**Solar walking cricket: build-it-yourself toy**

**Who it is for**
- Children of 8 and up, who build it themselves and then watch it walk in the sun.
- We supply museum shops and large toy chains. The chains reopen the price every year, so we need few different parts and few tools.

**What it does**
- A cricket with six legs and long feelers, driven by light alone, with no battery.
- It walks forward on hard floors, tables and paving. Steering isn't needed.
- The child can see how the drive reaches the legs.

**Targets**
- Supply: 2 V and 0.07 W in full sun.
- Speed: at least 60 mm/s on the level in full sun.
- Climbs a 10° ramp.
- Walking towards the sun, it catches at least nine tenths of the light that a panel square to the sun would, with the sun anywhere from overhead down to 30° above the horizon.
- Mass: 40 g at most.
- Built, it goes into a box 90 mm long, 65 mm wide and 65 mm high. The feelers may bend or stand out.

**Building it**
- No screws, liquid glue or soldering.
- No push over 40 N with the fingers, or 80 N between the palms.
- It can be opened again by hand to clear a jam.

**Environment and standards**
- It is left on sunny windowsills, at up to 60 °C.
- EN 71-1 and ASTM F963. The feelers must not be able to hurt an eye.

**Volume and cost**
- 100,000 a year.
- A cheap product: cost comes before finish and long life.

---

**Seventy milliwatts for six legs**

Everything hangs on the power. At 2 V, 0.07 W is 35 mA. An ordinary iron-cored toy motor cogs and may not start on that, so I take a stock coreless can, 6 by 14 mm. I estimate 0.06 mN·m at 8,000 rpm, which is 50 mW out of 70.

The feet run 14.6 mm below their axles. At the 40 g limit, a 10° ramp asks 0.040 × 9.81 × sin 10° × 14.6 = 1.0 mN·m. Level walking I estimate at 0.9 mN·m for 30 g, so 1.2 at 40 g. The axles need 2.2 mN·m together.

Legs on cranks and links would look more like an insect, but every leg then brings several rubbing pivots and more pieces. I choose wheel-legs: three spokes with a shoe on each, turning steadily. Neighbouring legs stand 60° apart, so the front and rear legs of one side land with the middle leg of the other. With the shoes under their axles, that triangle reaches 18.5 × 25.25/44 = 10.6 mm ahead of and behind the middle axle on the centre line. The balance must stay inside it, also with the wing up and the shoes on their toes, which moves the triangle back. That isn't worked out yet.

The axles are 18.5 mm apart. A shoe's toe sweeps a radius of up to 15.2 mm, so neighbouring shoes would collide in one plane. The middle shoes therefore start 22.9 mm from the centre plane, 1.8 mm outside the corner shoes. The corner toes still pass the middle hub by 18.5 − 15.2 − 2.3 = 1.0 mm. The middle hubs make the toy 57.6 mm wide.

**Getting from 8,000 rpm to one turn a second**

A worm would save wheels. With a 5 mm pitch diameter, module 0.45 and friction of 0.2, it passes about 30%. At the same total ratio that gives 0.06 × 137 × 0.30 = 2.5 mN·m before any other mesh or bearing takes its share, against 2.2 needed. It loses.

Spur gears it is, after one right angle. The motor can't lie across the body: can and shaft are 19 mm long, and between the walls there are 20 − 2 × 1.2 = 17.6 mm. It slopes up into the head instead, and its 9-tooth pinion drives a 36-tooth crown gear. Three stages of 40 to 10 teeth follow, for 256:1. A shaft for each stage would lengthen the gearbox, so the wheels zigzag between two shafts 11.25 mm apart, some turning loose on them. All are module 0.45, and the two middle stages use the same compound gear.

The last gears sit outside the left wall, where the child sees them. A 15-tooth drive gear lies between the front and middle axles and meshes with 8-tooth pinions on both. An equal idler carries the motion on to the rear axle. Their shafts sit 6.53 mm above the axles, because at that height all three pinions fall in step at the same tooth angle. This stage speeds up by 15:8, which leaves 137:1 overall. I estimate that meshes and plain bearings pass 39%, so the axles get 0.06 × 137 × 0.39 = 3.2 mN·m at 59 rpm.

The inner gears are acetal, which runs dry with little friction. The outer ones turn slowly and can be ABS like the body. Axles and gear shafts are 2 mm plated steel wire in moulded holes, 2.15 mm for the axles. Ball bearings would add cost for loads of about a newton.

**A wing that follows the sun**

At about 9.3% of 1,000 W/m², 0.07 W takes some 750 mm², so I buy an epoxy panel of 35 by 21.5 mm. Fixed at a compromise slope of 30° forward, it would catch cos 30° = 87% at both ends of the sun's range, under the target. On a wing 47.6 mm long hinged 43 mm up, it would also stand 67 mm high.

So the wing hinges behind the head and folds down on the back. Part of its barrel is slit free as a pawl that clicks into seven flutes, 15° apart. The worst setting is 7.5° off, which keeps 99%. The wing's weight pulls with about 0.005 × 9.81 × 24 = 1.2 mN·m, and I expect the pawl to hold 3. At rest it is all but unloaded, so a hot windowsill shouldn't make it creep.

**Pieces a child can push together**

At this volume, injection moulding suits the body, legs and gears. The body splits down the middle into two ABS halves with 1.2 mm walls. Every bearing hole then lies along the pull, and no slides are needed. Holes for the feelers would lie across it, so they stand in one slit at the seam, and a tongue on their holder closes it between them.

The feelers are 0.8 mm nylon filament, heat-set into a curl. Steel wire would hold its shape too, but it could hurt an eye.

Moulded bores vary, so smooth pins are held by narrow ribs that crush by 0.1 mm on the diameter. Legs also have a flat that sets their angle. The flat lies square to a spoke, which lets one corner leg serve all four places. The shell closes on four pins in ribbed sockets, at about 17 N each.

Motor and panel come soldered together. Their leads run out under the hinge into a slack loop below the wing's window, because opening the wing draws out 5 mm. A 0.5 mm slit at the motor and two bollards under the panel pinch the 0.6 mm leads and keep any pull off the solder.

The right half lies flat as the tray. In go the gear shaft and crown gear, then the wing with motor and panel, the feelers in their holder, the two compound gears and the output shaft with its wheel. The left half, already carrying the idler, closes it. The drive gear goes on next; the shaft's blind bore backs the push. Then come the axles. The child turns each until its flat faces a small tick on the wall, slides on the middle pinion, then pushes on the shod legs. The eyes go on last.

To open it again, the left legs, middle pinion and drive gear come off, and a thumbnail goes into a 5 mm notch under the belly.

**Against the brief**

- **Supply:** 2 V and 0.07 W by the panel's rating, which is estimated from its area. To be tested.
- **Speed:** 59 rpm × 2π × 14.6 mm gives 90 mm/s against 60. To be tested, since the motor's speed is an estimate.
- **Ramp:** 3.2 mN·m against 2.2. To be tested, along with the grip of hard ABS shoes, also on paving, and the balance.
- **Light:** met, 99% at the worst click, and still 92% with the shadow of a feeler along each half of the panel (2 × 0.8/21.5 = 7%).
- **Mass:** met. I rate it at 30 g; adding up the pieces comes nearer 33, still under 40.
- **Box:** met, 78 by 57.6 by 57 mm with the wing down, against 90 by 65 by 65.
- **Visible drive:** met; the last gears turn outside the left wall.
- **No screws, liquid glue or soldering:** met; the foam pad and the eyes bring their own adhesive.
- **Pushes:** about 30 N for a leg against 40, and 70 N for the shell against 80. The motor, shoes, eyes, collar and drive gear still need a figure. To be tested.
- **Reopening, 60 °C and the toy standards:** to be tested. Press fits may slacken in the heat, so the grip they keep must be known before release. The feelers' plain cut ends must still be proved harmless to an eye.
- **Cost:** not costed. Corner legs, shoes and compound gears repeat, but many moulded shapes remain: 18, where the brief wants few. Some must be merged, or the buyer asked whether 18 will do.

The weak spot is a child forcing a leg round. There is no slip clutch, to save pieces. Seven newtons on a shoe put 7 × 14.6/3.92 = 26 N on a pinion tooth over a 2.7 mm face. That is about 40 MPa at the root, where ABS yields. If the motor's end resists, the last wheel inside fares worse: 7 × 14.6 × 15/8 = 192 mN·m puts 21 N on its teeth, about 85 MPa, which is more than acetal stands. So the toy can't go out like this: the output shaft needs a slip clutch that gives way first, and the pinions a wider face or a stronger plastic. Neither is in the model yet. An axle set a tooth out also spoils the gait, and only the ticks guard against it.

design.py (build123d, millimetres) builds the pieces and their assembly, and ends with product, the parts list, where each made piece names the folder of its shop programs. Its other words: bodies: what moves as one, the first standing still; joins: how the copies of a body hold; joints: a tree, each at 0 in the pose drawn; holds_by: the pair that keeps a setting, or hand, or load; stops: copies that meet at the end of a range; couples: gears, screws, belts and cables; followers: pushed along until they touch; rolls: how it runs on the floor; cables: drawn only; order: each copy with the way it comes from, and how far; show: about six seconds of the product at work; along: threaded on before the wire is fixed; wobbles: wheels off centre; in_place: wound, tied or threaded where it sits; limbs: a latch, tab or flap that bends as part of its piece; yearly: how many are made in a year; spec: the ratings, loads, sizes and flows of such a product; drives: what moves each axis. Part 1 of 2:

FILE: design.py
"""Solar walking cricket: one motor, a 256:1 gear train and six three-spoked wheel-legs."""

import functools
import math

from build123d import *


# Pieces are drawn as the robot is seen from its left: x to the rear, y up, z to the left, the middle axle at the origin.


def polar(origin, length, angle):
    return (origin[0] + length * math.cos(math.radians(angle)), origin[1] + length * math.sin(math.radians(angle)))


# ---- Axes
AXLE_HEIGHT = 14.6
AXLE_PITCH = 18.5
GEAR_HEIGHT = 6.53  # the three leg pinions fall in step at this height
FRONT, MIDDLE, REAR = (-AXLE_PITCH, 0), (0, 0), (AXLE_PITCH, 0)
OUTPUT, IDLER = (-AXLE_PITCH / 2, GEAR_HEIGHT), (AXLE_PITCH / 2, GEAR_HEIGHT)
HINGE = (-11.6, 28.6)
EYE = (-30.5, 31.9)
MOTOR_ANGLE = 148  # from the gear shaft up into the head
GAIT_OFFSET = 180  # between neighbouring legs: it sets their spokes 60 apart, for a tripod gait

# ---- Teeth: count, module, profile shift, tip radius, root radius, thinning for backlash
PRESSURE_ANGLE = 20
COARSE, FINE = 0.98, 0.45
SIDE_TEETH = (15, COARSE, -0.1, 8.35, 6.1, 0.12)
LEG_TEETH = (8, COARSE, 0.1, 4.85, 2.7, 0.12)
NOSES, ROOT_R = {SIDE_TEETH: 0.2, LEG_TEETH: 0.3}, 0.35  # the coarse teeth have round tips of this height, and round roots against cracking
WHEEL_TEETH = (40, FINE, -0.4, 9.27, 8.26, 0.05)
PINION_TEETH = (10, FINE, 0.4, 2.8, 1.87, 0.05)
MOTOR_TEETH = (9, FINE, 0.4, 2.6, 1.5, 0.0)
CROWN_COUNT = 36
GEAR_SHAFT = polar(OUTPUT, FINE * (WHEEL_TEETH[0] + PINION_TEETH[0]) / 2, 129)

# ---- Fits
DRAFT = 1.0
LEAST_DRAFT = 0.6
SHAFT_D = 2.0
RUNNING_D = 2.15
KNURLED_D = 1.97  # the blue gear's bore, pressed at the factory on a knurl; the knurl is drawn plain
FLAT_X, FLAT_Z = 0.6, 10.6  # the flat on each shaft end: from the axis, and where it starts outside the wall
KEY_PLAY, GRIP_L = 0.03, 3.5  # over a hub's flat, and the length of its four crush ribs: 30 N to push on
CRUSH, CRUSH_ROOM = 0.1, 0.15  # a smooth pin is held by crush ribs: their bite and the room between them, on the diameter
CRUSH_RIB_W = 0.2
LEAD_IN = 0.3
END_PLAY = 0.25  # at each side
GEAR_PLAY = 0.15  # between the inner gears

# ---- Shell
WALL = 1.2
FLANK_Z = 10.0
HEAD_Z = 9.6  # the head ends a small step under the flank
HEAD_ROWS = [  # a point of the outline at the seam, and where the surface from it reaches the flank
    ((-2.0, 26.3), (-3.0, 20.9)), ((-8.0, 29.5), (-9.0, 21.9)), ((-14.0, 32.7), (-15.0, 23.0)), ((-22.5, 37.0), (-22.0, 24.2)),
    ((-29.8, 38.7), (-27.0, 25.0)), ((-37.1, 36.8), (-30.5, 24.9)), ((-41.7, 31.4), (-32.3, 23.0)), ((-43.6, 22.3), (-33.0, 19.0)),
    ((-42.7, 15.6), (-32.8, 14.5)), ((-40.1, 9.2), (-31.7, 8.6)), ((-35.8, 3.2), (-29.7, 3.4)), ((-30.5, -1.7), (-26.7, -0.6)),
    ((-24.8, -4.8), (-22.6, -3.5)), ((-18.5, -6.6), (-17.5, -5.1)), ((-12.0, -7.3), (-12.0, -5.7)), ((-4.0, -7.2), (-4.0, -5.6)),
    ((6.0, -6.7), (6.0, -5.1)), ((18.0, -6.0), (18.0, -4.4)), ((31.0, -5.2), (31.0, -3.6))]
HEAD_LEVELS = (0, 14, 28, 41, 54, 66, 78)  # sections, in degrees round the quarter ellipse from seam to flank
HEAD_FULLNESS = 0.7  # 1 is an ellipse
FLANK_FRONT = [(-32.6, 26.4), (-33.4, 19.0), (-32.5, 10.5), (-30.2, 3.6), (-27.1, -0.8), (-22.8, -3.8), (-17.0, -5.5), (-12.0, -6.0)]
FLANK_REAR = (30.0, -4.05)
NAPE = (-6.5, 21.8)
NAPE_ANGLE = 111
BACK_SLOPE = 10.3
TAIL_TOP, TAIL_BOTTOM, TAIL_BELLY, TAIL_R = (28.3, 15.5), (22.7, -5.6), (15.0, -6.6), 4.5
CLEAR = 60  # well outside the shell
NECK_X, NECK_Z, NECK_DRAFT = -14.1, 5.85, 1.5  # the notch for the wing's barrel
LEDGE = ((NECK_X, 26.0), (-7.0, 23.3))
HINGE_BOSS_D, HINGE_BOSS_Z, HINGE_PIN_D = 4.8, 10.9, 2.5
HINGE_BORE_D, HINGE_WEB_Z = 2.6, (9.3, 10.1)
EYE_SEAT_Z, PEG_D, PEG_H, PEG_HOLE_D = 5.0, 3.6, 3.6, 1.4
FEELER_ROOT, FEELER_LEAN, FEELER_Z = (-34.1, 38.3), 30, 1.8
SHELL_PINS = [(-24.6, 33.6), (-34.5, 11.0), (IDLER[0], -0.6), (22.4, 11.9)]
SHELL_PIN_D, SHELL_PIN_L = 2.0, 3.2  # three ribs a socket: 17 N a pin to close
SOCKET_DEPTHS = (3.8, 7.8, 8.8, 8.8)  # cored down to the wall, against sink
BOSS_D = 4.2
LEFT_BOSS_Z, RIGHT_BOSS_Z, AXLE_BOSS_Z, OUTPUT_BOSS_Z = 7.3, 6.3, 6.6, 8.0  # inner ends of the bearing bosses
OUTPUT_WELL_D, OUTPUT_WELL_Z = 5.4, 7.4
SLEEVE_END_Z = -1.6  # of the idler's bearing
RIB = 1.0
GEAR_ROOM = 0.8  # from the wheels' tips to the gearbox wall, at the seam; draft leaves 0.68 beside the blue gear
GEAR_WALL_R, GEAR_WALL_END = WHEEL_TEETH[3] + GEAR_ROOM, -15  # the gearbox wall: its radius about the output shaft, and the angle at which it ends
COVE_R, CORNER_R = WALL / 2, WALL  # inside corners, where the walls meet the flank and each other
LEAD_SLOT_Y, LEAD_SLOT_H, LEAD_SLOT_Z = 26.35, 1.0, 1.4  # the leads' way out under the hinge, all in the right half
NAIL_NOTCH = (5.0, -5.9, 0.5)  # to prise the halves apart, under the belly's pin: length, y of its floor, depth in each half
TICK_X, TICK_W, TICK_DEPTH = (2.4, 4.0), 0.6, 0.2  # behind each left pinion: the legs are in step when all three flats face their ticks

# ---- Inner gears, as z of their faces
WHEEL_T = 1.2
RED_Z = (0.02 - RIGHT_BOSS_Z, 3.2)  # the teeth push it onto the right boss; its long hub keeps the second orange gear off the motor pinion
RED_TEETH_Z, CROWN_FLOAT = 2.2, 0.2  # the float is less than the 0.25 under the teeth
CROWN_BACK_Z, CROWN_ROOT_Z, CROWN_TIP_Z, CROWN_RADII = -4.05, -2.85, -1.75, (7.8, 8.7)
ORANGE_L = 3.9
ORANGE_Z = (0.65, RED_Z[1] + CROWN_FLOAT / 2)
PILOT_D, RING_D, RING_H = 4.0, (4.3, 7.6), 0.7  # a ring on the orange wheel's back centres it on its post until the shaft comes
SHOULDER_D, SHOULDER_Z = 3.2, (4.7, 5.3)  # headed on the output shaft; the blue gear is pressed up to it
BLUE_Z, BLUE_T = (SHOULDER_Z[1], OUTPUT_BOSS_Z - GEAR_PLAY), 1.4
GEAR_BORE_D, THRUST_D = 2.1, 3.7
SHORT_SHAFT_L = 18
SHAFT_SEAT_D, SHAFT_SEAT_Z = 2.05, SHORT_SHAFT_L / 2 + GEAR_PLAY  # two blind seats trap the gear shaft
OUTPUT_SHAFT_Z, OUTPUT_FLOOR_Z = (-6, 14), 6.1  # the floor of its bore backs it while the drive gear is pushed on

# ---- Motor, a stock 6 x 14 coreless can
MOTOR_D, MOTOR_L, MOTOR_NOSE_D, MOTOR_SHAFT_D, MOTOR_SHAFT_L = 6.0, 14.0, 2.2, 0.8, 5.0
MOTOR_FACE = 10.9  # from the gear shaft
MOTOR_PINION_L = 3.0
MOTOR_PINION_GAP = MOTOR_SHAFT_L - MOTOR_PINION_L  # pressed on flush with the shaft's end
LEAD_D, LEAD_RISE = 0.6, 4.7  # the leads turn back this far above the motor's axis
CRADLES, HORN_H = (3.0, 10.5), 1.8  # behind the motor's face; the right half's reach past the seam and hold the can alone
CLIP_W = 0.5  # a slit in the right half's front cradle pinches the leads

# ---- Outer gears
SIDE_GEAR_Z, SIDE_CAP_Z = (12.3, 15.0), 15.1
SIDE_DISH_D, SIDE_DISH_DEPTH, SIDE_HUB_D, SIDE_HUB_CONE = 9.6, 1.4, 3.7, 27
STEM_D, STEM_SEAT_D, STEM_SEAT_L = 4.5, 3.9, 2.8
COLLAR_D, COLLAR_L = 6.8, 4.0
PINION_Z = (11.4, 15.4)
DOG_W, DOG_H, DOG_PLAY = 1.8, 1.8, 0.2

# ---- Legs and shoes
AXLE_L, LONG_AXLE_L, MIDDLE_KEY_Z = 36, 48, 18.1  # and where the flat starts in a middle leg
HUB_D, HUB_HOLE_D, HUB_OVERHANG, HUB_CONE_L = 4.6, 2.4, 2.6, 1.0
CORNER_SPOKE_Z, MIDDLE_SPOKE_Z = 16.4, 22.9  # inboard faces
SPOKE_W, SPOKE_T, SPOKE_R = 2.4, 3.3, 10.0
TIP_D, TIP_L, TIP_Z, KEY_W = 2.3, 2.9, 2.05, 1.4
LEG_TOOTH_TURN = 12
SHOE_W, SHOE_BLOCK, SHOE_TOE = 4.7, 4.8, 8.0
SHOE_HEEL_R, SHOE_INSTEP_R, SHOE_TOE_R = 14.4, 12.4, (11.2, 13.0)
SHOE_EDGE_R = 0.55
SHOE_SOCKET_L = TIP_L + 0.6  # the shoe seats on the spoke's shoulder, and leaves room for the gate's scar on the tip
SHOE_RIB_W = 0.7  # the open keyhole springs, so its ribs can be wide

# ---- Wing, along x from its hinge
WING_DOWN = 15
WING_TRAVEL = 121.5  # until the arm meets the head
WING_TOP, WING_PLATE, TAIL_CORNER_R = 1.2, 1.2, 0.8
WING_FRONT, WING_REAR, WING_TAIL = (3.0, 13.7), (44.7, 12.6), 47.6  # x and half width of the top
SKIRT_FLARE, SKIRT_LOW, SKIRT_TAIL = 29, (6.5, -4.8), (-0.7, -1.75)
RECESS_X, RECESS_W, RECESS_FLOOR = (5.8, 42.2), 22.6, -1.35
WINDOW_L, WINDOW_W = 11.3, 13.0
BARREL_D, BARREL_Z, HINGE_PIN_Z = 4.4, NECK_Z - END_PLAY, 9.2
KEEL_T, KEEL_JOG_X, KEEL_END_X = 3.0, 12, 24  # two ribs carry the arm into the tray, across the window's front corners
KEEL_EDGE = [(0, -1.35), (2.0, -3.05), (5.9, -3.45), (7.5, -4.5)]  # clear of ledge and back
# The barrel's front lip is slit free as a pawl, which clicks into flutes in the left half. It holds 3 N mm or more
# against the wing's 1.2, is strained 1% while it passes a crest, and rests all but unloaded, so it doesn't creep
PAWL_X, PAWL_Z, PAWL_SLIT = -1.1, (-4.5, 3.9), 0.6  # its back, its root and tip, and the slit round it
NOSE_R, NOSE_L = 2.68, 1.4  # a little into its flute, which takes up the pins' play
FLUTE_R, FLUTE_Z, DETENT_STEP, DETENTS = (2.35, 2.67), 1.8, 15, 7  # crest and root at the seam, and where they start; past the last the wing leans on its stop
BOLLARD_D, BOLLARD_X = 3.0, 19.1  # the leads are pinched between two bollards under the panel, and turn round them to the solder pads
BOLLARD_Z = BOLLARD_D / 2 + CLIP_W
LOOP = (12.5, -3.3, 5.8)  # the crown of each lead's slack loop, which holds the 5 that the wing draws out as it opens
PAD_L, PAD_W, PAD_T, PAD_R = 19, 20, 1.0, 0.5
PANEL_L, PANEL_W, PANEL_T = 35, 21.5, 2.6
PANEL_X = RECESS_X[0] + 0.3 + PANEL_L / 2
FINGERS, FINGER_PITCH, SOLDER_PAD = 8, 2.15, (-13.5, 4.0)

# ---- Eyes and feelers
CUP_D, CUP_FLAT_D, CUP_RIM_Z, CUP_RIM_D = 20.6, 9.3, 12.8, 20.0
CUP_WIDEST_Z, PEG_GRIP_L = 10.6, 3
GOOGLY_D, GOOGLY_T, GOOGLY_Z, PUPIL_D = 18, 2.0, 10.6, 10.8
HOLDER_L, HOLDER_W, HOLDER_T, HOLDER_DEPTH = 7.2, 4.9, 1.8, 4.9
FEELER_D, FEELER_HOLE_D = 0.8, 1.0
HOOK_L, HOOK_R = 1.2, 1.0  # the feeler's hooked root lies in a groove under the holder
HOOK_END = (HOOK_L + HOOK_R, 0, FEELER_HOLE_D / 2)
FEELER_BENDS = [  # turn about the filament, angle, radius, and the straight that follows
    (0, 90, HOOK_R, 5.4), (-75, 23, 20, 2), (13, 15, 12, 2), (16, 67, 16, 2), (15, 35, 32, 2), (4, 24, 157, 2)]


# ---------------------------------------------------------------- shared features

def lean(height, angle=DRAFT):
    """How far a drafted wall moves over a height."""
    return abs(height) * math.tan(math.radians(angle))


def turned(profile, at=(0, 0)):
    """A solid of revolution about a cross axis, from (radius, z) points."""
    with BuildPart() as solid:
        with BuildSketch(Plane.XZ):
            Polygon(*profile, align=None)
        revolve(axis=Axis.Z)
    return solid.part.moved(Location((*at, 0)))


def post(at, d, tip, root, angle=DRAFT):
    """A drafted boss or core pin, d across at its tip."""
    return turned([(0, tip), (d / 2, tip), (d / 2 + lean(root - tip, angle), root), (0, root)], at)


def bore(at, d, start, end, both=False, lead=LEAD_IN):
    """A hole from start to end with a lead-in at its start, or at both ends."""
    way, r = math.copysign(lead, end - start), d / 2
    last = [(r, end - way), (r + lead, end)] if both else [(r, end)]
    return turned([(0, start), (r + lead, start), (r, start + way), *last, (0, end)], at)


def ribbed_section(plane, d, ribs=6, width=CRUSH_RIB_W):
    """A hole that clears a pin of diameter d, with crush ribs that bite into it; narrow ones yield before the hub can crack."""
    with BuildSketch(plane) as section:
        Circle((d + CRUSH_ROOM) / 2)
        with PolarLocations(d / 2, ribs, start_angle=90):
            Rectangle(d / 2, width, mode=Mode.SUBTRACT)
        Circle((d - CRUSH) / 2)
    return section.sketch


def ribbed_bore(at, d, start, end, lead=LEAD_IN, ribs=6):
    """A ribbed hole from start to end; its lead-in runs on up the ribs."""
    way, r = math.copysign(1, end - start), (d + CRUSH_ROOM) / 2
    with BuildPart() as hole:
        extrude(ribbed_section(Plane(origin=(*at, start)), d, ribs), amount=abs(end - start), dir=(0, 0, way))
        add(turned([(0, start), (r + lead, start), (r - CRUSH_ROOM, start + way * (lead + CRUSH_ROOM)), (0, start + way * (lead + CRUSH_ROOM))], at))
    return hole.part


def keyed_bore(mouth, floor, start=FLAT_Z + LEAD_IN, grip=GRIP_L, turn=0.0):
    """A hole for a shaft's end. Its flat, from start on and toward the angle turn, clocks the hub; over the last of it two crush ribs on the flat and two opposite grip the shaft."""
    out, flat = RUNNING_D / 2 + 0.1, FLAT_X + KEY_PLAY

    def ramp(plane, crest, first):
        with BuildSketch(plane) as profile:
            Polygon((out, first - 2 * (out - crest)), (out, floor), (crest, floor), (crest, first), align=None)
        return profile.sketch

    with BuildPart() as hole:
        add(bore((0, 0), RUNNING_D, mouth, floor))
        extrude(ramp(Plane.XZ.rotated((0, 0, turn)), flat, start + 0.6), amount=out, both=True, mode=Mode.SUBTRACT)
        for side in (-1, 1) if grip else ():
            extrude(ramp(Plane.XZ.rotated((0, 0, turn)).offset(side * 0.55), FLAT_X - CRUSH / 2, floor - grip), amount=CRUSH_RIB_W / 2, both=True, mode=Mode.SUBTRACT)
            arc = math.degrees(CRUSH_RIB_W / (SHAFT_D / 2))
            revolve(ramp(Plane.XZ.rotated((0, 0, turn + side * 135 - arc / 2)), (SHAFT_D - CRUSH) / 2, floor - grip), Axis.Z, arc, mode=Mode.SUBTRACT)
    return hole.part


def half_tooth(teeth, radius, less=0.0):
    """Half the angle of an involute tooth at a radius, in degrees; under the base circle the flank is radial."""
    count, module, shift, _, _, thinning = teeth
    alpha = math.radians(PRESSURE_ANGLE)
    base = count * module / 2 * math.cos(alpha)
    rolled = math.acos(base / max(radius, base))
    at_pitch = (module * (math.pi / 2 + 2 * shift * math.tan(alpha)) - thinning) / (count * module)
    return math.degrees(at_pitch + math.tan(alpha) - alpha - math.tan(rolled) + rolled - less / base)


def gear_outline(teeth, z=0.0, turn=0.0, less=0.0):
    """Involute teeth, one centred on the angle turn; less draws the outline in, for draft."""
    count, module, _, tip, root, _ = teeth
    root, tip = root - less, tip - less
    base = count * module / 2 * math.cos(math.radians(PRESSURE_ANGLE))
    foot = base if base > root + 0.15 else root
    shoulder = tip - NOSES.get(teeth, 0)
    with BuildSketch(Plane.XY.offset(z)) as outline:
        with BuildLine():
            for k in range(count):
                def flank(radius, side, index=k):
                    return polar((0, 0), radius, turn + 360 * index / count + side * half_tooth(teeth, radius, less))
                for side in (-1, 1):
                    ThreePointArc(flank(foot, side), flank((foot + shoulder) / 2, side), flank(shoulder, side))
                    if foot > root:
                        Line(flank(root, side), flank(foot, side))
                ThreePointArc(flank(shoulder, -1), flank(tip, 0), flank(shoulder, 1))
                Line(flank(root, 1), flank(root, -1, k + 1))
        make_face()
        if teeth in NOSES:
            fillet(outline.vertices().filter_by(lambda v: math.hypot(v.X, v.Y) < root + 0.01), ROOT_R)
    return outline.sketch


def drafted_teeth(teeth, full, small, turn=0.0):
    """Teeth that taper from their full size at one z toward another."""
    with BuildPart() as gear:
        loft([gear_outline(teeth, full, turn), gear_outline(teeth, small, turn, lean(full - small, LEAST_DRAFT))], ruled=True)
    return gear.part


def rib(origin, angle, along, across, tip=0.0):
    """A drafted rib that rises from z = tip into the shell's wall; along and across are its spans at the tip."""
    frame = Location((*origin, 0), angle) * Location((sum(along) / 2, sum(across) / 2, 0))
    grow = 2 * lean(FLANK_Z - tip, LEAST_DRAFT)
    with BuildPart() as solid:
        for z, more in ((tip, 0), (FLANK_Z, grow)):
            with BuildSketch(Plane(frame).offset(z)):
                Rectangle(along[1] - along[0] + more, across[1] - across[0] + more)
        loft(ruled=True)
    return solid.part


# ---------------------------------------------------------------- shell

def head_section(level, inset):
    """One section of head and belly, between the seam's outline and the flank's; inset gives the room inside."""
    last, angle = math.radians(HEAD_LEVELS[-1]), math.radians(level)
    rise = math.sin(angle) / math.sin(last)
    inward = (1 - math.cos(angle) ** HEAD_FULLNESS) / (1 - math.cos(last) ** HEAD_FULLNESS)
    seam = [Vector(row[0]) for row in HEAD_ROWS]
    z = rise * (FLANK_Z - inset if inset else HEAD_Z)
    points = []
    for k, (_, flank) in enumerate(HEAD_ROWS):
        run = (seam[min(k + 1, len(seam) - 1)] - seam[max(k - 1, 0)]).normalized()
        normal, way = Vector(-run.Y, run.X), Vector(flank) - seam[k]
        points.append(seam[k] + way * inward + normal * (inset * (1 + 0.4 * inward) + lean(HEAD_Z, 1.2) * (rise - inward)) + Vector(0, 0, z))
    steps = [0.0]
    for a, b in zip(HEAD_ROWS, HEAD_ROWS[1:]):
        steps.append(steps[-1] + math.dist(a[0], b[0]) + math.dist(a[1], b[1]))
    corner = Vector(points[-1].X, points[0].Y, z)
    return Face(Wire([Edge.make_spline(points, parameters=steps), Edge.make_line(points[-1], corner), Edge.make_line(corner, points[0])]))


def back_outline(inset):
    """Nape, back and tail at the seam, open toward the head."""
    with BuildSketch() as outline:
        Polygon(NAPE, polar(NAPE, 30, NAPE_ANGLE), (-CLEAR, CLEAR), (-CLEAR, -CLEAR), (TAIL_BELLY[0], -CLEAR), TAIL_BELLY, TAIL_BOTTOM, TAIL_TOP, align=None)
        for corner in (TAIL_TOP, TAIL_BOTTOM):
            fillet(outline.vertices().sort_by_distance(corner)[0], TAIL_R)
        if inset:
            offset(amount=-inset, kind=Kind.INTERSECTION)
    return outline.sketch


def eye_socket(inset):
    """The hollow that an eye cup sits in."""
    flat, widest, floor = CUP_FLAT_D / 2 + 0.6, CUP_D / 2 + 0.2 + inset, EYE_SEAT_Z - inset
    with BuildPart() as socket:
        with BuildSketch(Plane.XZ) as profile:
            Polygon((0, floor), (widest, floor), (widest + lean(12), floor + 12), (0, floor + 12), align=None)
            fillet(profile.vertices().sort_by_distance((widest, floor, 0))[0], widest - flat)
        revolve(axis=Axis.Z)
    return socket.part.rotate(Axis.Z, 90).moved(Location((*EYE, 0)))


def neck(inset=0.0):
    """The notch for the wing's barrel, its ledge coved into its end; with an inset, the wall round it."""
    (x0, y0), (x1, y1) = LEDGE
    far = (x0 + 1.2 * (x1 - x0), y0 + 1.2 * (y1 - y0))
    with BuildPart() as notch:
        with BuildSketch():
            Polygon((x0, y0), far, (far[0], CLEAR), (x0, CLEAR), align=None)
            if inset:
                offset(amount=inset)
        extrude(amount=FLANK_Z if inset else NECK_Z, dir=(0, 0, 1), taper=-LEAST_DRAFT if inset else NECK_DRAFT)
        if not inset:
            fillet(notch.edges().group_by(Axis.Z)[-1].sort_by(Axis.Y)[0], COVE_R)
    return notch.part


def feeler_slit():
    """The slit across the crown that the feelers stand in."""
    with BuildPart() as slit:  # in place of two holes across the pull; the holder's tongue closes it between the feelers
        with BuildSketch(FEELER_PLANE.offset(-HOLDER_DEPTH + HOLDER_T / 2)):
            SlotOverall(2 * FEELER_Z + FEELER_D + 0.4, FEELER_D + 0.4, rotation=90)
        extrude(amount=HOLDER_DEPTH + 2)
    return slit.part


def lead_slot():
    """The leads' way out through the foot of the neck, above the gears."""
    with BuildPart() as slot:
        with BuildSketch():
            with Locations((NECK_X - RIB / 2, LEAD_SLOT_Y)):
                Rectangle(3 * RIB, LEAD_SLOT_H)
        extrude(amount=LEAD_SLOT_Z, taper=3)
    return slot.part


def nail_notch():
    length, floor, depth = NAIL_NOTCH
    with BuildPart() as notch:
        with BuildSketch():
            with Locations((SHELL_PINS[2][0], floor)):
                Rectangle(length, 2 * WALL, align=(Align.CENTER, Align.MAX))
        extrude(amount=depth, taper=5)
    return notch.part


def gear_wall():
    """The partition at the seam. It runs on down from the nape's inner face and curves round the wheels on the output shaft, nowhere nearer to their tips than GEAR_ROOM."""
    top = polar(NAPE, WALL, NAPE_ANGLE + 90)
    foot = polar(top, OUTPUT[1] - NAPE[1], NAPE_ANGLE)
    end = polar(OUTPUT, 2 * GEAR_WALL_R, GEAR_WALL_END)
    with BuildSketch() as wall:
        with Locations(OUTPUT):
            Circle(GEAR_WALL_R + RIB)
        Polygon(top, foot, OUTPUT, end, (end[0], top[1]), align=None, mode=Mode.INTERSECT)
        Polygon(top, foot, polar(foot, RIB, NAPE_ANGLE - 90), polar(top, RIB, NAPE_ANGLE - 90), align=None)
        with Locations(OUTPUT):
            Circle(GEAR_WALL_R, mode=Mode.SUBTRACT)
    return wall.sketch


@functools.cache
def hull(inset=0.0):
    """The left half's skin as one solid, or with an inset the room inside it."""
    with BuildPart() as solid:
        loft([head_section(level, inset) for level in HEAD_LEVELS])
        if not inset:
            with BuildSketch(Plane.XY.offset(FLANK_Z - 1)):
                with BuildLine():
                    Spline(*FLANK_FRONT)
                    Polyline(FLANK_FRONT[-1], FLANK_REAR, polar(NAPE, 37, -BACK_SLOPE), FLANK_FRONT[0])
                make_face()
            extrude(amount=1, dir=(0, 0, 1))
        extrude(back_outline(inset), amount=FLANK_Z + 1, dir=(0, 0, 1), taper=DRAFT, mode=Mode.INTERSECT)
        add(eye_socket(inset), mode=Mode.SUBTRACT)
    return solid.part


@functools.cache
def chambers():
    """The room inside a half, parted by the gearbox wall into gearbox and tail. Neck, back, tail and partition meet the flank in a cove."""
    end = polar(OUTPUT, GEAR_WALL_R, GEAR_WALL_END)
    with BuildPart() as prism:
        with BuildSketch() as plan:
            add(back_outline(WALL))
            add(gear_wall(), mode=Mode.SUBTRACT)
            fillet(plan.vertices().sort_by_distance((*NAPE, 0))[:3], CORNER_R)  # the partition's root under the back, and both sides of its knee
            fillet(plan.vertices().sort_by_distance((*end, 0))[:2], LEAD_IN)
        extrude(amount=FLANK_Z - WALL, dir=(0, 0, 1), taper=DRAFT)
        fillet(prism.edges().group_by(Axis.Z)[-1], COVE_R)
    with BuildPart() as room:
        loft([head_section(level, WALL) for level in HEAD_LEVELS])
        add(neck(RIB), mode=Mode.SUBTRACT)
        fillet(room.edges().sort_by_distance((NECK_X, HINGE[1], NECK_Z + WALL))[0], COVE_R)
        add(prism.part, mode=Mode.INTERSECT)
        add(eye_socket(WALL), mode=Mode.SUBTRACT)
    return room.part


FEELER_PLANE = Plane(origin=(*FEELER_ROOT, 0), x_dir=(*polar((0, 0), 1, FEELER_LEAN), 0), z_dir=(*polar((0, 0), 1, 90 + FEELER_LEAN), 0))
MOTOR_AT = polar(GEAR_SHAFT, MOTOR_FACE, MOTOR_ANGLE)
MOTOR_PLANE = Plane(origin=(*MOTOR_AT, 0), x_dir=(0, 0, -1), z_dir=(*polar((0, 0), -1, MOTOR_ANGLE), 0))


def cradle_ribs(tip, seat):
    """The two ribs that carry the motor, from z = tip to the wall, round a seat of that width; the front one reaches up to the leads."""
    side = MOTOR_D / 2 + RIB
    with BuildPart() as ribs:
        for start, top in zip(CRADLES, (LEAD_RISE + LEAD_D / 2 + RIB, side)):
            add(rib(MOTOR_AT, MOTOR_ANGLE, (start, start + RIB), (-top, side), tip))
        with BuildSketch(MOTOR_PLANE):
            Ellipse(max(seat, MOTOR_D) / 2, seat / 2)
            Polygon((0, -seat / 2), (HORN_H / 2, -seat / 2), (HORN_H + 0.1, -seat / 2 - LEAD_IN), (HORN_H + 0.1, seat / 2 + LEAD_IN), (HORN_H / 2, seat / 2), (0, seat / 2), align=None)
        extrude(amount=-MOTOR_L, mode=Mode.SUBTRACT)
    return ribs.part


def flutes(z):
    """The room that the pawl's nose sweeps, drafted from the seam: one flute for each setting of the wing."""
    first, drawn_in = 180 - WING_DOWN, lean(z, LEAST_DRAFT)
    with BuildSketch(Plane.XY.offset(z)) as room:
        teeth = [polar(HINGE, FLUTE_R[k % 2] - drawn_in, first + (k - 1) * DETENT_STEP / 2) for k in range(2 * DETENTS + 2)]
        Polygon(polar(HINGE, FLUTE_R[1] - drawn_in, first - DETENT_STEP), *teeth, polar(HINGE, 1, 0), polar(HINGE, 1, 90), align=None)
    return room.sketch


def detent_rack():
    """A fillet in the corner of the neck, which the flutes are cut in."""
    first, last = 180 - WING_DOWN - DETENT_STEP * 0.9, 180 - WING_DOWN + DETENT_STEP * (DETENTS - 0.2)
    with BuildPart() as rack:
        with BuildSketch(Plane.XY.offset(FLUTE_Z)):
            Polygon(polar(HINGE, 2, first), polar(HINGE, 3.3, first), polar(HINGE, 4.1, 225), polar(HINGE, 3.8, last), polar(HINGE, 2, last), polar(HINGE, 2, 210), align=None)
        extrude(amount=NECK_Z + 0.2 - FLUTE_Z, dir=(0, 0, 1), taper=-LEAST_DRAFT)
    return rack.part


def shell_half(bosses):
    """What both halves share: skin, gearbox wall, hinge boss, eye peg, the motor's end stops and the holder's pocket, with that half's own bosses."""
    with BuildPart() as stops:
        for start in (-RIB - GEAR_PLAY, MOTOR_L + GEAR_PLAY):
            add(rib(MOTOR_AT, MOTOR_ANGLE, (start, start + RIB), (-MOTOR_D / 2 - RIB, MOTOR_D / 2 + RIB)))
        with Locations(MOTOR_PLANE):
            Cylinder(MOTOR_NOSE_D / 2 + 0.3, 4, mode=Mode.SUBTRACT)
        with Locations(MOTOR_PLANE.offset(-MOTOR_L)):
            Cylinder(MOTOR_D / 2 - 0.7, 4, mode=Mode.SUBTRACT)
    with BuildPart() as pocket:
        add(rib(FEELER_ROOT, FEELER_LEAN, (-HOLDER_W / 2 - RIB, HOLDER_W / 2 + RIB), (-HOLDER_DEPTH - RIB, 0), tip=FEELER_Z - 0.3))
        with BuildSketch(Plane(Location((*polar(FEELER_ROOT, HOLDER_T / 2 - HOLDER_DEPTH, 90 + FEELER_LEAN), 1), FEELER_LEAN))):
            Rectangle(HOLDER_W + 0.2, HOLDER_T + 0.2)
        extrude(amount=HOLDER_L / 2 - 0.95, taper=DRAFT, mode=Mode.SUBTRACT)
    with BuildPart() as room:
        add(chambers())
        add([stops.part, pocket.part], mode=Mode.SUBTRACT)
        add(rib(SHELL_PINS[0], 75, (0, 5), (-RIB / 2, RIB / 2)), mode=Mode.SUBTRACT)
        add(bosses, mode=Mode.SUBTRACT)
    with BuildPart() as half:
        add(hull())
        r = HINGE_BOSS_D / 2
        add(turned([(0, NECK_Z - 1), (r + 0.05, NECK_Z - 1), (r - 0.05, HINGE_BOSS_Z - 0.8), (r - 0.65, HINGE_BOSS_Z), (0, HINGE_BOSS_Z)], HINGE))
        add(room.part, mode=Mode.SUBTRACT)
        add([neck(), nail_notch()], mode=Mode.SUBTRACT)
        add(feeler_slit(), mode=Mode.SUBTRACT)
        add(bore(HINGE, HINGE_BORE_D, NECK_Z, HINGE_WEB_Z[0]), mode=Mode.SUBTRACT)
        add(bore(HINGE, HINGE_BORE_D, HINGE_BOSS_Z, HINGE_WEB_Z[1], lead=0.15), mode=Mode.SUBTRACT)
        r, top = PEG_D / 2, EYE_SEAT_Z + PEG_H
        add(turned([(0, EYE_SEAT_Z - 0.5), (r, EYE_SEAT_Z - 0.5), (r, top - 0.7), (r - LEAD_IN, top), (0, top)], EYE))
        add(post(EYE, PEG_HOLE_D - 0.1, EYE_SEAT_Z + 0.2, top), mode=Mode.SUBTRACT)
    return half.part


def make_left_shell():
    inner = FLANK_Z - WALL / 2
    bosses = [post(at, BOSS_D, LEFT_BOSS_Z, inner) for at in (FRONT, MIDDLE, REAR, GEAR_SHAFT)]
    bosses += [post(OUTPUT, BOSS_D, OUTPUT_BOSS_Z, inner), cradle_ribs(HORN_H + 0.1, MOTOR_D + CRUSH)]
    bosses += [post(at, SHELL_PIN_D + 1, 0, inner) for at in SHELL_PINS]
    with BuildPart() as shell:
        add(shell_half(bosses))
        add(post(IDLER, COLLAR_D - 0.2, SLEEVE_END_Z, inner, LEAST_DRAFT))  # the idler's long bearing
        r = SHELL_PIN_D / 2
        for at in SHELL_PINS:
            add(turned([(0, 0), (r, 0), (r, LEAD_IN - SHELL_PIN_L), (r - LEAD_IN, -SHELL_PIN_L), (0, -SHELL_PIN_L)], at))
        add(detent_rack())
        loft([flutes(0), flutes(NECK_Z)], ruled=True, mode=Mode.SUBTRACT)
        for at in (FRONT, MIDDLE, REAR):
            add(bore(at, RUNNING_D, FLANK_Z, LEFT_BOSS_Z, both=True), mode=Mode.SUBTRACT)
            with BuildSketch(Plane(origin=(at[0] + sum(TICK_X) / 2, at[1], FLANK_Z))):
                SlotOverall(TICK_X[1] - TICK_X[0], TICK_W)
            extrude(amount=-TICK_DEPTH, mode=Mode.SUBTRACT)
        add(bore(OUTPUT, GEAR_BORE_D, FLANK_Z, OUTPUT_BOSS_Z, both=True, lead=0.2), mode=Mode.SUBTRACT)
        add(bore(GEAR_SHAFT, SHAFT_SEAT_D, LEFT_BOSS_Z, SHAFT_SEAT_Z, lead=0.2), mode=Mode.SUBTRACT)
        small = STEM_D + 0.25 - 2 * lean(FLANK_Z - SLEEVE_END_Z, LEAST_DRAFT)
        add(post(IDLER, small, SLEEVE_END_Z, FLANK_Z, LEAST_DRAFT), mode=Mode.SUBTRACT)
        add(bore(IDLER, small, FLANK_Z, FLANK_Z - 1, lead=0.4), mode=Mode.SUBTRACT)
    return shell.part


def make_right_shell():
    inner = FLANK_Z - WALL / 2
    bosses = [post(at, BOSS_D, AXLE_BOSS_Z, inner) for at in (FRONT, MIDDLE, REAR)]
    bosses += [post(GEAR_SHAFT, BOSS_D, RIGHT_BOSS_Z, inner), post(OUTPUT, OUTPUT_WELL_D + 2 * WALL, OUTPUT_WELL_Z - WALL, inner)]
    bosses += [post(at, BOSS_D, 0, inner) for at in SHELL_PINS]
    cradle = cradle_ribs(-HORN_H, MOTOR_D - CRUSH)
    with BuildPart() as shell:
        add(shell_half([*bosses, cradle]))
        add(cradle.split(Plane.XY, keep=Keep.BOTTOM))  # the horns
        with BuildSketch(MOTOR_PLANE.offset(0.5 - CRADLES[0]).shift_origin((*polar(polar(MOTOR_AT, CRADLES[0] - 0.5, MOTOR_ANGLE), LEAD_RISE, MOTOR_ANGLE - 90), 0))):  # the leads' clip
            Polygon((-LEAD_SLOT_Z, -CLIP_W / 2), (0, -CLIP_W / 2), (HORN_H + 0.1, -LEAD_D), (HORN_H + 0.1, LEAD_D), (0, CLIP_W / 2), (-LEAD_SLOT_Z, CLIP_W / 2), align=None)
        extrude(amount=-2 * RIB, mode=Mode.SUBTRACT)
        add(lead_slot(), mode=Mode.SUBTRACT)
        thrust = GEAR_PLAY - ORANGE_Z[0]
        add(post(OUTPUT, PILOT_D, thrust, OUTPUT_WELL_Z - WALL / 2, LEAST_DRAFT))  # carries the output shaft and the first orange gear
        add(post(OUTPUT, OUTPUT_WELL_D - 0.1, OUTPUT_WELL_Z, FLANK_Z), mode=Mode.SUBTRACT)
        add(post(OUTPUT, GEAR_BORE_D, OUTPUT_FLOOR_Z, thrust, LEAST_DRAFT), mode=Mode.SUBTRACT)
        add(bore(OUTPUT, GEAR_BORE_D, thrust, thrust + 1), mode=Mode.SUBTRACT)
        for at in (FRONT, MIDDLE, REAR):
            add(bore(at, RUNNING_D, FLANK_Z, AXLE_BOSS_Z, both=True), mode=Mode.SUBTRACT)
        add(post(GEAR_SHAFT, SHAFT_SEAT_D, SHAFT_SEAT_Z, RIGHT_BOSS_Z, LEAST_DRAFT), mode=Mode.SUBTRACT)
        add(bore(GEAR_SHAFT, SHAFT_SEAT_D, RIGHT_BOSS_Z, RIGHT_BOSS_Z + 1), mode=Mode.SUBTRACT)
        for at, depth in zip(SHELL_PINS, SOCKET_DEPTHS):
            add(ribbed_bore(at, SHELL_PIN_D, 0, SHELL_PIN_L + 0.05, ribs=3), mode=Mode.SUBTRACT)
            add(post(at, SHELL_PIN_D - 0.25, depth, SHELL_PIN_L, LEAST_DRAFT), mode=Mode.SUBTRACT)
        mirror(about=Plane.XY, mode=Mode.REPLACE)
    return shell.part


# ---------------------------------------------------------------- inner gears and shafts

def make_motor_pinion():
    with BuildPart() as pinion:
        extrude(gear_outline(MOTOR_TEETH), amount=MOTOR_PINION_L, dir=(0, 0, 1))
        add(ribbed_bore((0, 0), MOTOR_SHAFT_D, 0, MOTOR_PINION_L, lead=0.15, ribs=3), mode=Mode.SUBTRACT)
    return pinion.part


def crown_tooth_section(radius):
    """The rack tooth that the motor pinion's flanks touch at this radius of the crown gear."""
    count, module = MOTOR_TEETH[:2]
    rolling = radius * count / CROWN_COUNT
    slope = math.tan(math.acos(count * module / 2 * math.cos(math.radians(PRESSURE_ANGLE)) / rolling))
    half = rolling * math.radians(180 / count - half_tooth(MOTOR_TEETH, rolling)) - 0.05
    tip, root = (half - (z + rolling) * slope for z in (CROWN_TIP_Z, CROWN_ROOT_Z))
    with BuildSketch(Plane.YZ.offset(radius)) as section:
        Polygon((-root, CROWN_ROOT_Z), (root, CROWN_ROOT_Z), (min(tip, 0.17), CROWN_TIP_Z), (-min(tip, 0.17), CROWN_TIP_Z), align=None)
    return section.sketch


def make_red_gear():
    with BuildPart() as tooth:
        loft([crown_tooth_section(radius) for radius in CROWN_RADII], ruled=True)
    with BuildPart() as gear:
        rim, hub = CROWN_RADII[1] + 0.05, THRUST_D / 2
        add(turned([(0, RED_Z[0]), (hub, RED_Z[0]), (hub, CROWN_BACK_Z), (rim, CROWN_BACK_Z), (rim, CROWN_ROOT_Z), (hub, CROWN_ROOT_Z), (hub, RED_Z[1]), (0, RED_Z[1])]))
        extrude(gear_outline(PINION_TEETH, CROWN_ROOT_Z), amount=RED_TEETH_Z - CROWN_ROOT_Z, dir=(0, 0, 1))
        with PolarLocations(0, CROWN_COUNT):
            add(tooth.part)
        add(bore((0, 0), GEAR_BORE_D, *RED_Z, both=True, lead=0.2), mode=Mode.SUBTRACT)
    return gear.part


def make_orange_gear():
    with BuildPart() as gear:
        extrude(gear_outline(WHEEL_TEETH), amount=WHEEL_T, dir=(0, 0, 1))
        extrude(gear_outline(PINION_TEETH, WHEEL_T), amount=ORANGE_L - WHEEL_T, dir=(0, 0, 1))
        inner, outer = RING_D[0] / 2, RING_D[1] / 2
        add(turned([(inner, 0), (inner, LEAD_IN - RING_H), (inner + LEAD_IN, -RING_H), (outer, -RING_H), (outer, 0)]))
        add(bore((0, 0), GEAR_BORE_D, 0, ORANGE_L, both=True, lead=0.2), mode=Mode.SUBTRACT)
    return gear.part


def make_blue_gear():
    with BuildPart() as gear:
        extrude(gear_outline(WHEEL_TEETH, BLUE_Z[0]), amount=BLUE_T, dir=(0, 0, 1))
        add(post((0, 0), HUB_D, BLUE_Z[1], BLUE_Z[0] + BLUE_T))
        add(bore((0, 0), KNURLED_D, *BLUE_Z, both=True, lead=0.15), mode=Mode.SUBTRACT)
    return gear.part


def shaft(start, end):
    """Plated wire with both ends pointed for their bores; what stands outside the shell has a flat toward +x."""
    with BuildPart() as wire:
        with Locations((0, 0, (start + end) / 2)):
            Cylinder(SHAFT_D / 2, end - start)
        chamfer(wire.edges().filter_by(GeomType.CIRCLE), LEAD_IN)
        for tip in (start, end):
            if abs(tip) > FLAT_Z:
                with Locations((FLAT_X, 0, (tip + math.copysign(FLAT_Z, tip)) / 2)):
                    Box(SHAFT_D, SHAFT_D, abs(tip) - FLAT_Z, align=(Align.MIN, Align.CENTER, Align.CENTER), mode=Mode.SUBTRACT)
    return wire.part


def make_gear_shaft():
    return shaft(-SHORT_SHAFT_L / 2, SHORT_SHAFT_L / 2)


def make_output_shaft():
    """Knurled under the blue gear; it carries the first orange gear loose."""
    with BuildPart() as spindle:
        add(shaft(*OUTPUT_SHAFT_Z))
        add(post((0, 0), SHOULDER_D, *SHOULDER_Z, angle=0))
    return spindle.part


def make_axle():
    return shaft(-AXLE_L / 2, AXLE_L / 2)


def make_long_axle():
    return shaft(-LONG_AXLE_L / 2, LONG_AXLE_L / 2)


# ---------------------------------------------------------------- outer gears

def side_gear(ring):
    """The dished yellow wheel with its conical hub and a thrust ring toward the wall."""
    back, front = SIDE_GEAR_Z
    with BuildPart() as gear:
        extrude(gear_outline(SIDE_TEETH, back), amount=front - back, dir=(0, 0, 1))
        add(post((0, 0), SIDE_DISH_D - 0.2, front - SIDE_DISH_DEPTH, front, 5), mode=Mode.SUBTRACT)
        add(post((0, 0), SIDE_HUB_D, SIDE_CAP_Z, front - SIDE_DISH_DEPTH, SIDE_HUB_CONE))
        fillet(gear.edges().group_by(Axis.Z)[-1], 0.3)
        add(post((0, 0), ring, FLANK_Z + END_PLAY, back))
    return gear.part


def make_drive_gear():
    with BuildPart() as gear:
        add(side_gear(HUB_D))
        add(keyed_bore(FLANK_Z + END_PLAY, OUTPUT_SHAFT_Z[1], grip=2.5), mode=Mode.SUBTRACT)
    return gear.part


def make_idler_gear():
    shoulder = SLEEVE_END_Z - END_PLAY
    end, seat, root = shoulder - STEM_SEAT_L, STEM_SEAT_D / 2, FLANK_Z + END_PLAY
    with BuildPart() as gear:
        add(side_gear(STEM_D + 1.5))
        add(post((0, 0), STEM_D - 2 * lean(root - shoulder, LEAST_DRAFT), shoulder, root, LEAST_DRAFT))
        add(turned([(0, shoulder), (seat, shoulder), (seat, end + LEAD_IN), (seat - LEAD_IN, end), (0, end)]))
        add(post((0, 0), 1.6, SIDE_GEAR_Z[0] + 0.5, end, LEAST_DRAFT), mode=Mode.SUBTRACT)  # cored against sink
    return gear.part


def make_collar():
    with BuildPart() as collar:
        add(post((0, 0), COLLAR_D - 2 * lean(COLLAR_L), -COLLAR_L, 0))
        chamfer(collar.edges().group_by(Axis.Z)[0], 0.6)
        add(ribbed_bore((0, 0), STEM_SEAT_D, 0, -STEM_SEAT_L - 0.2, lead=0.05), mode=Mode.SUBTRACT)
    return collar.part


def make_middle_pinion():
    with BuildPart() as pinion:
        add(drafted_teeth(LEG_TEETH, PINION_Z[1], PINION_Z[0], LEG_TOOTH_TURN))
        add(post((0, 0), HUB_D - 0.4, FLANK_Z + END_PLAY, PINION_Z[0], 3))
        with BuildSketch(Plane.XY.offset(PINION_Z[1])):  # two dogs, which drive the middle leg
            Circle(HUB_D / 2 - 0.1)
            Rectangle(DOG_W, HUB_D, mode=Mode.INTERSECT)
            Rectangle(HUB_D, RUNNING_D + 0.25, mode=Mode.SUBTRACT)
        extrude(amount=DOG_H)
        add(keyed_bore(FLANK_Z + END_PLAY, PINION_Z[1], grip=0), mode=Mode.SUBTRACT)  # slides along the axle's flat
    return pinion.part


# ---------------------------------------------------------------- legs and shoes

def tip_section(plane):
    """The keyhole of a spoke's tip: a pin, and a key toward the body that keeps the shoe from turning."""
    with BuildSketch(plane) as section:
        with Locations((0, TIP_Z)):
            Circle(TIP_D / 2)
        Rectangle(KEY_W, TIP_Z, align=(Align.CENTER, Align.MIN))
    return section.sketch

def spider(inboard, axle_end):
    """Three spokes, the first pointing down, and the hub from their inboard face outward."""
    with BuildPart() as spoke:
        with BuildSketch(Plane.XZ.shift_origin((0, 0, inboard))) as section:
            Trapezoid(SPOKE_W + 0.1, SPOKE_T, 90 - DRAFT, align=(Align.CENTER, Align.MIN))
            fillet(section.vertices().group_by(Axis.Y)[-1], 0.45)
        extrude(amount=SPOKE_R)
        extrude(tip_section(Plane.XZ.shift_origin((0, 0, inboard)).offset(SPOKE_R)), amount=TIP_L, dir=(0, -1, 0))
        chamfer(spoke.edges().group_by(Axis.Y)[0], LEAD_IN)
    end, r = inboard + SPOKE_T + HUB_OVERHANG, HUB_D / 2
    with BuildPart() as leg:
        add(turned([(0, inboard), (r + 0.03, inboard), (r - 0.04, end - HUB_CONE_L), (r - 0.7, end), (0, end)]))
        with PolarLocations(0, 3):
            add(spoke.part)
        add(post((0, 0), HUB_HOLE_D - 0.1, axle_end + 1, end), mode=Mode.SUBTRACT)  # a web of 1 stops the axle
    return leg.part


def make_corner_leg():
    """Its flat lies square to the first spoke, so the same piece stands half a step on at the axle's other end."""
    with BuildPart() as leg:
        add(spider(CORNER_SPOKE_Z, AXLE_L / 2))
        add(drafted_teeth(LEG_TEETH, CORNER_SPOKE_Z, PINION_Z[0], LEG_TOOTH_TURN))
        add(post((0, 0), HUB_D - 0.4, FLANK_Z + END_PLAY, PINION_Z[0], 3))
        add(keyed_bore(FLANK_Z + END_PLAY, AXLE_L / 2), mode=Mode.SUBTRACT)
    return leg.part


def middle_leg(start):
    with BuildPart() as leg:
        add(spider(MIDDLE_SPOKE_Z, LONG_AXLE_L / 2))
        add(post((0, 0), HUB_D + 0.06 - 2 * lean(MIDDLE_SPOKE_Z - start, LEAST_DRAFT), start, MIDDLE_SPOKE_Z, LEAST_DRAFT))
        add(keyed_bore(start, LONG_AXLE_L / 2, MIDDLE_KEY_Z, turn=GAIT_OFFSET), mode=Mode.SUBTRACT)
        add(post((0, 0), RUNNING_D + 0.04, MIDDLE_KEY_Z - 2 * LEAD_IN, start, LEAST_DRAFT), mode=Mode.SUBTRACT)
    return leg.part


def make_left_middle_leg():
    with BuildPart() as leg:
        add(middle_leg(PINION_Z[1]))
        with BuildSketch(Plane.XY.offset(PINION_Z[1])):  # the slot for the pinion's dogs
            Rectangle(DOG_W + DOG_PLAY, 2 * HUB_D)
        extrude(amount=DOG_H + 2 * DOG_PLAY, mode=Mode.SUBTRACT)
    return leg.part


def make_right_middle_leg():
    return middle_leg(FLANK_Z + END_PLAY)


def make_left_shoe():
    """Drawn on a spoke that points down from the origin, its inboard face on z = 0, the toe forward."""
    heel, draft = SHOE_BLOCK / 2, lean(SHOE_HEEL_R - SPOKE_R, 1.5)
    with BuildPart() as shoe:
        with BuildSketch():
            with BuildLine():
                Polyline((heel, -SHOE_HEEL_R), (heel - draft, -SPOKE_R), (draft - heel, -SPOKE_R), (-heel, -SHOE_INSTEP_R), (0.3 - SHOE_TOE, -SHOE_TOE_R[0]), (-SHOE_TOE, -SHOE_TOE_R[1]))
                ThreePointArc((-SHOE_TOE, -SHOE_TOE_R[1]), (0, -AXLE_HEIGHT), (heel, -SHOE_HEEL_R))
            make_face()
        extrude(amount=SHOE_W, dir=(0, 0, 1))
        with BuildSketch(Plane.YZ):
            Polygon((-AXLE_HEIGHT - 0.2, 0.01), (-SPOKE_R, draft), (-SPOKE_R, SHOE_W - draft), (-AXLE_HEIGHT - 0.2, SHOE_W - 0.01), align=None)
        extrude(amount=SHOE_TOE + 1, both=True, mode=Mode.INTERSECT)
        instep = shoe.edges().sort_by_distance((-heel, -SHOE_INSTEP_R, SHOE_W / 2))[0]
        fillet([e for e in shoe.edges() if e != instep], SHOE_EDGE_R)
        mouth = Plane.XZ.offset(SPOKE_R)
        with BuildSketch(mouth):  # the keyhole
            Rectangle(KEY_W + CRUSH_ROOM, TIP_Z, align=(Align.CENTER, Align.MIN))
        extrude(amount=SHOE_SOCKET_L, mode=Mode.SUBTRACT)
        extrude(ribbed_section(mouth.shift_origin((0, -SPOKE_R, TIP_Z)), TIP_D, width=SHOE_RIB_W), amount=SHOE_SOCKET_L, dir=(0, -1, 0), mode=Mode.SUBTRACT)
    return shoe.part


def make_right_shoe():
    with BuildPart() as shoe:
        add(make_left_shoe())
        mirror(about=Plane.XY, mode=Mode.REPLACE)
    return shoe.part


# ---------------------------------------------------------------- wing and panel; x from the hinge, y up, z across

def wing_flare(inset):
    """All that lies between the two flaring skirts."""
    taper = (WING_FRONT[1] - WING_REAR[1]) / (WING_REAR[0] - WING_FRONT[0])
    with BuildPart() as solid:
        for x in (0, WING_TAIL + 1):
            half = WING_FRONT[1] - (x - WING_FRONT[0]) * taper - inset / math.cos(math.radians(SKIRT_FLARE))
            top, low = half - lean(1, SKIRT_FLARE), half + lean(8, SKIRT_FLARE)
            with BuildSketch(Plane.YZ.offset(x)):
                Polygon((WING_TOP + 1, -top), (WING_TOP + 1, top), (WING_TOP - 8, low), (WING_TOP - 8, -low), align=None)
        loft(ruled=True)
    return solid.part


def wing_room():
    """The hollow under the top plate, open to the front and below."""
    under = WING_TOP - WING_PLATE
    with BuildPart() as room:
        with BuildSketch():
            Polygon((1, under), (WING_REAR[0] - 0.4, under), (WING_TAIL - WALL, SKIRT_TAIL[0] - 0.6), (WING_TAIL - WALL + 0.1, -6), (1, -6), align=None)
        extrude(amount=20, both=True)
        add(wing_flare(WALL), mode=Mode.INTERSECT)
    return room.part


def wing_keel():
    """A cheek of the arm, which jogs outward under the panel and runs on beside the window as a rib."""
    inner, window, under_panel = BARREL_Z - KEEL_T, WINDOW_W / 2, RECESS_FLOOR + PAD_T - 0.2
    with BuildPart() as keel:
        with BuildSketch(Plane.XZ):
            Polygon((0, inner), (RECESS_X[0] + 1, inner), (KEEL_JOG_X, window), (KEEL_END_X, window), (KEEL_END_X, window + WALL),
                    (RECESS_X[0] + 2.5, window + WALL), (RECESS_X[0] - 0.2, BARREL_Z), (0, BARREL_Z), align=None)
        extrude(amount=-SKIRT_LOW[1], taper=DRAFT)
        with BuildSketch():
            Polygon((0, 0), *KEEL_EDGE, (KEEL_END_X, RECESS_FLOOR - WALL), (KEEL_END_X, RECESS_FLOOR), (KEEL_JOG_X + 2, RECESS_FLOOR),
                    (KEEL_JOG_X - 2, under_panel), (RECESS_X[0] - 0.1, under_panel), (RECESS_X[0] - 0.1, 0), align=None)
        extrude(amount=WINDOW_W, dir=(0, 0, 1), mode=Mode.INTERSECT)
    return keel.part


def make_wing():
    under, floor, front = WING_TOP - WING_PLATE, RECESS_FLOOR - WALL, WING_FRONT[0] + 0.3
    with BuildPart() as wing:
        with BuildSketch():
            Polygon((WING_FRONT[0], WING_TOP), (WING_REAR[0], WING_TOP), (WING_TAIL - 0.05, SKIRT_TAIL[0]), (WING_TAIL, SKIRT_TAIL[1]), SKIRT_LOW, (WING_FRONT[0], 0), align=None)
        extrude(amount=20, both=True)
        add(wing_flare(0), mode=Mode.INTERSECT)
        fillet(wing.edges().filter_by(lambda e: e.center().X > WING_REAR[0] + 0.5 and abs(e.center().Z) > 1 and e.length < 5), TAIL_CORNER_R)
        add(wing_room(), mode=Mode.SUBTRACT)
        with BuildSketch():  # the tray, its front a stout bar that slopes with the nape
            Polygon((front, under + 0.5), (front, under), (front + lean(floor, NAPE_ANGLE + WING_DOWN - 90), floor), (RECESS_X[1] + RIB, floor), (RECESS_X[1] + RIB + 0.1, under + 0.5), align=None)
        with BuildSketch(Plane.YZ, mode=Mode.PRIVATE) as sides:
            half = RECESS_W / 2 + RIB
            Polygon((floor - 1, 0.1 - half), (WING_TOP, -half), (WING_TOP, half), (floor - 1, half - 0.1), align=None)
        tray = extrude(amount=20, both=True, mode=Mode.PRIVATE)
        add(tray & extrude(sides.sketch, amount=WING_TAIL, dir=(1, 0, 0), mode=Mode.PRIVATE))
        with BuildSketch(Plane.XZ.offset(-WING_TOP)):  # recess
            with Locations((sum(RECESS_X) / 2, 0)):
                RectangleRounded(RECESS_X[1] - RECESS_X[0], RECESS_W, 0.4)
        extrude(amount=WING_TOP - RECESS_FLOOR, taper=DRAFT, mode=Mode.SUBTRACT)
        with BuildSketch(Plane.XZ.offset(-RECESS_FLOOR)):  # window, and a gap in the bar for the leads
            with Locations((RECESS_X[0], 0)):
                Rectangle(WINDOW_L, WINDOW_W, align=(Align.MIN, Align.CENTER))
                Rectangle(RECESS_X[0], 2 * (BARREL_Z - KEEL_T) + 0.4, align=(Align.MAX, Align.CENTER))
        extrude(amount=2 * WALL, mode=Mode.SUBTRACT)
        with BuildSketch():  # barrel and arm
            Circle(BARREL_D / 2)
            with Locations((0, WING_TOP)):
                Rectangle(WING_FRONT[0] + 1, BARREL_D, align=(Align.MIN, Align.MAX))
            with Locations((0, -HINGE_PIN_D / 2 - 0.1)):
                Rectangle(2 * BARREL_D, BARREL_D, align=(Align.CENTER, Align.MAX), mode=Mode.SUBTRACT)
        extrude(amount=BARREL_Z, both=True)
        keel = wing_keel()
        add([keel, keel.mirror(Plane.XY)])
        r = HINGE_PIN_D / 2
        add(turned([(0, -HINGE_PIN_Z), (r - LEAD_IN, -HINGE_PIN_Z), (r, LEAD_IN - HINGE_PIN_Z), (r, HINGE_PIN_Z - LEAD_IN), (r - LEAD_IN, HINGE_PIN_Z), (0, HINGE_PIN_Z)]))
        with BuildSketch():  # the barrel is hollow from below
            with Locations((0, -2)):
                SlotCenterToCenter(4, -2 * PAWL_X, rotation=90)
        extrude(amount=BARREL_Z - KEEL_T, both=True, mode=Mode.SUBTRACT)
        root, tip = PAWL_Z
        with BuildSketch(Plane.XZ):  # the slit round the pawl
            Polygon((PAWL_X, root), (PAWL_X + PAWL_SLIT, root), (PAWL_X + PAWL_SLIT, tip + PAWL_SLIT), (-BARREL_D, tip + PAWL_SLIT), (-BARREL_D, tip), (PAWL_X, tip), align=None)
        extrude(amount=BARREL_D, both=True, mode=Mode.SUBTRACT)
        for z, crest in ((tip - NOSE_L, NOSE_R), (tip - LEAD_IN, NOSE_R), (tip, NOSE_R - LEAD_IN)):  # its nose, with a lead-in for the closing half
            with BuildSketch(Plane.XY.offset(z)):
                Polygon((-crest, -0.03), (0.7 - crest, -0.66), (0.7 - crest, 0.66), (-crest, 0.03), align=None)
        loft(ruled=True)
        with BuildSketch(Plane.XZ.offset(-RECESS_FLOOR)):
            with Locations((BOLLARD_X, -BOLLARD_Z), (BOLLARD_X, BOLLARD_Z)):
                Circle(BOLLARD_D / 2)
        extrude(amount=0.1 - PAD_T, taper=3)
    return wing.part


def make_foam_pad():
    with BuildPart() as pad:
        with BuildSketch():
            RectangleRounded(PAD_L, PAD_W, PAD_R)
        extrude(amount=PAD_T)
    return pad.part


def make_panel_conductors():
    """Collector fingers and bus bar on the face, and the two solder pads on the back."""
    with BuildPart() as conductors:
        with BuildSketch(Plane.XY.offset(PANEL_T - 0.1)):
            with GridLocations(0, FINGER_PITCH, 1, FINGERS):
                Rectangle(PANEL_L - 4, 0.25)
            with Locations((2.3 - PANEL_L / 2, 0)):
                SlotOverall(PANEL_W - 3.6, 1.3, rotation=90)
        extrude(amount=0.1)
        with BuildSketch():
            with Locations((SOLDER_PAD[0], -SOLDER_PAD[1]), SOLDER_PAD):
                Circle(1.5)
        extrude(amount=0.1)
    return conductors.part


def make_solar_panel():
    with BuildPart() as panel:
        with BuildSketch():
            Rectangle(PANEL_L, PANEL_W)
        extrude(amount=PANEL_T)
        fillet(panel.edges().group_by(Axis.Z)[-1], 1.3)
        add(make_panel_conductors(), mode=Mode.SUBTRACT)
    return panel.part


# ---------------------------------------------------------------- motor; its face on z = 0, the shaft toward +z

def make_motor_can():
    with BuildPart() as can:
        Cylinder(MOTOR_D / 2, MOTOR_L, align=(Align.CENTER, Align.CENTER, Align.MAX))
        fillet(can.edges().group_by(Axis.Z)[-1], 0.4)
        Cylinder(MOTOR_NOSE_D / 2, 1)
        with Locations((0, 0, -MOTOR_L)):
            Cylinder(MOTOR_D / 2 - 0.5, 0.8, mode=Mode.SUBTRACT)  # the brush cap lies inside the rim
        with Locations((0, 0, 0.5)):
            Hole(MOTOR_SHAFT_D / 2 + 0.03, MOTOR_L - 2.4)
    return can.part


def make_motor_shaft():
    with BuildPart() as spindle:
        with Locations((0, 0, MOTOR_SHAFT_L)):
            Cylinder(MOTOR_SHAFT_D / 2, MOTOR_SHAFT_L + MOTOR_L - 3, align=(Align.CENTER, Align.CENTER, Align.MAX))
        chamfer(spindle.edges().group_by(Axis.Z)[-1], 0.1)
    return spindle.part


# ---------------------------------------------------------------- eyes and feelers

def make_eye_cup():
    widest, flat, pocket = CUP_D / 2, CUP_FLAT_D / 2, GOOGLY_D / 2 + 0.1
    with BuildPart() as cup:
        with BuildSketch(Plane.XZ):
            with BuildLine():
                Line((0, EYE_SEAT_Z), (flat, EYE_SEAT_Z))
                TangentArc((flat, EYE_SEAT_Z), (widest, CUP_WIDEST_Z), tangent=(1, 0))
                TangentArc((widest, CUP_WIDEST_Z), (CUP_RIM_D / 2, CUP_RIM_Z), tangent=(-0.03, 1))
                Polyline((CUP_RIM_D / 2, CUP_RIM_Z), (pocket + 0.1, CUP_RIM_Z), (pocket, GOOGLY_Z), (pocket - 0.5, GOOGLY_Z))
                TangentArc((flat, EYE_SEAT_Z + WALL), (pocket - 0.5, GOOGLY_Z), tangent=(1, 0))
                Polyline((flat, EYE_SEAT_Z + WALL), (0, EYE_SEAT_Z + WALL), (0, EYE_SEAT_Z))
            make_face()
        revolve(axis=Axis.Z)
        add(post((0, 0), PEG_D + CRUSH_ROOM + 2 * RIB, GOOGLY_Z, EYE_SEAT_Z + WALL / 2))
        with BuildPart(mode=Mode.PRIVATE) as web:  # a cross of ribs carries the eye
            with BuildSketch(Plane.XY.offset(GOOGLY_Z)):
                Rectangle(CUP_D, RIB)
                Rectangle(RIB, CUP_D)
            extrude(amount=EYE_SEAT_Z - GOOGLY_Z, taper=-LEAST_DRAFT)
            add(turned([(0, EYE_SEAT_Z + 0.5), (flat + 1.5, EYE_SEAT_Z + 0.7), (pocket - 0.3, GOOGLY_Z - 2.6), (pocket + 0.4, GOOGLY_Z), (0, GOOGLY_Z)]), mode=Mode.INTERSECT)
        add(web.part)
        add(ribbed_bore((0, 0), PEG_D, EYE_SEAT_Z, EYE_SEAT_Z + PEG_GRIP_L), mode=Mode.SUBTRACT)
        add(post((0, 0), PEG_D + CRUSH_ROOM, EYE_SEAT_Z + PEG_GRIP_L, GOOGLY_Z), mode=Mode.SUBTRACT)
    return cup.part


def make_eye_back():
    with BuildPart() as back:
        Cylinder(GOOGLY_D / 2, 0.6, align=(Align.CENTER, Align.CENTER, Align.MIN))
    return back.part


def make_eye_pupil():
    with BuildPart() as pupil:
        with Locations((0, 0, 0.6)):
            Cylinder(PUPIL_D / 2, 0.5, align=(Align.CENTER, Align.CENTER, Align.MIN))
    return pupil.part
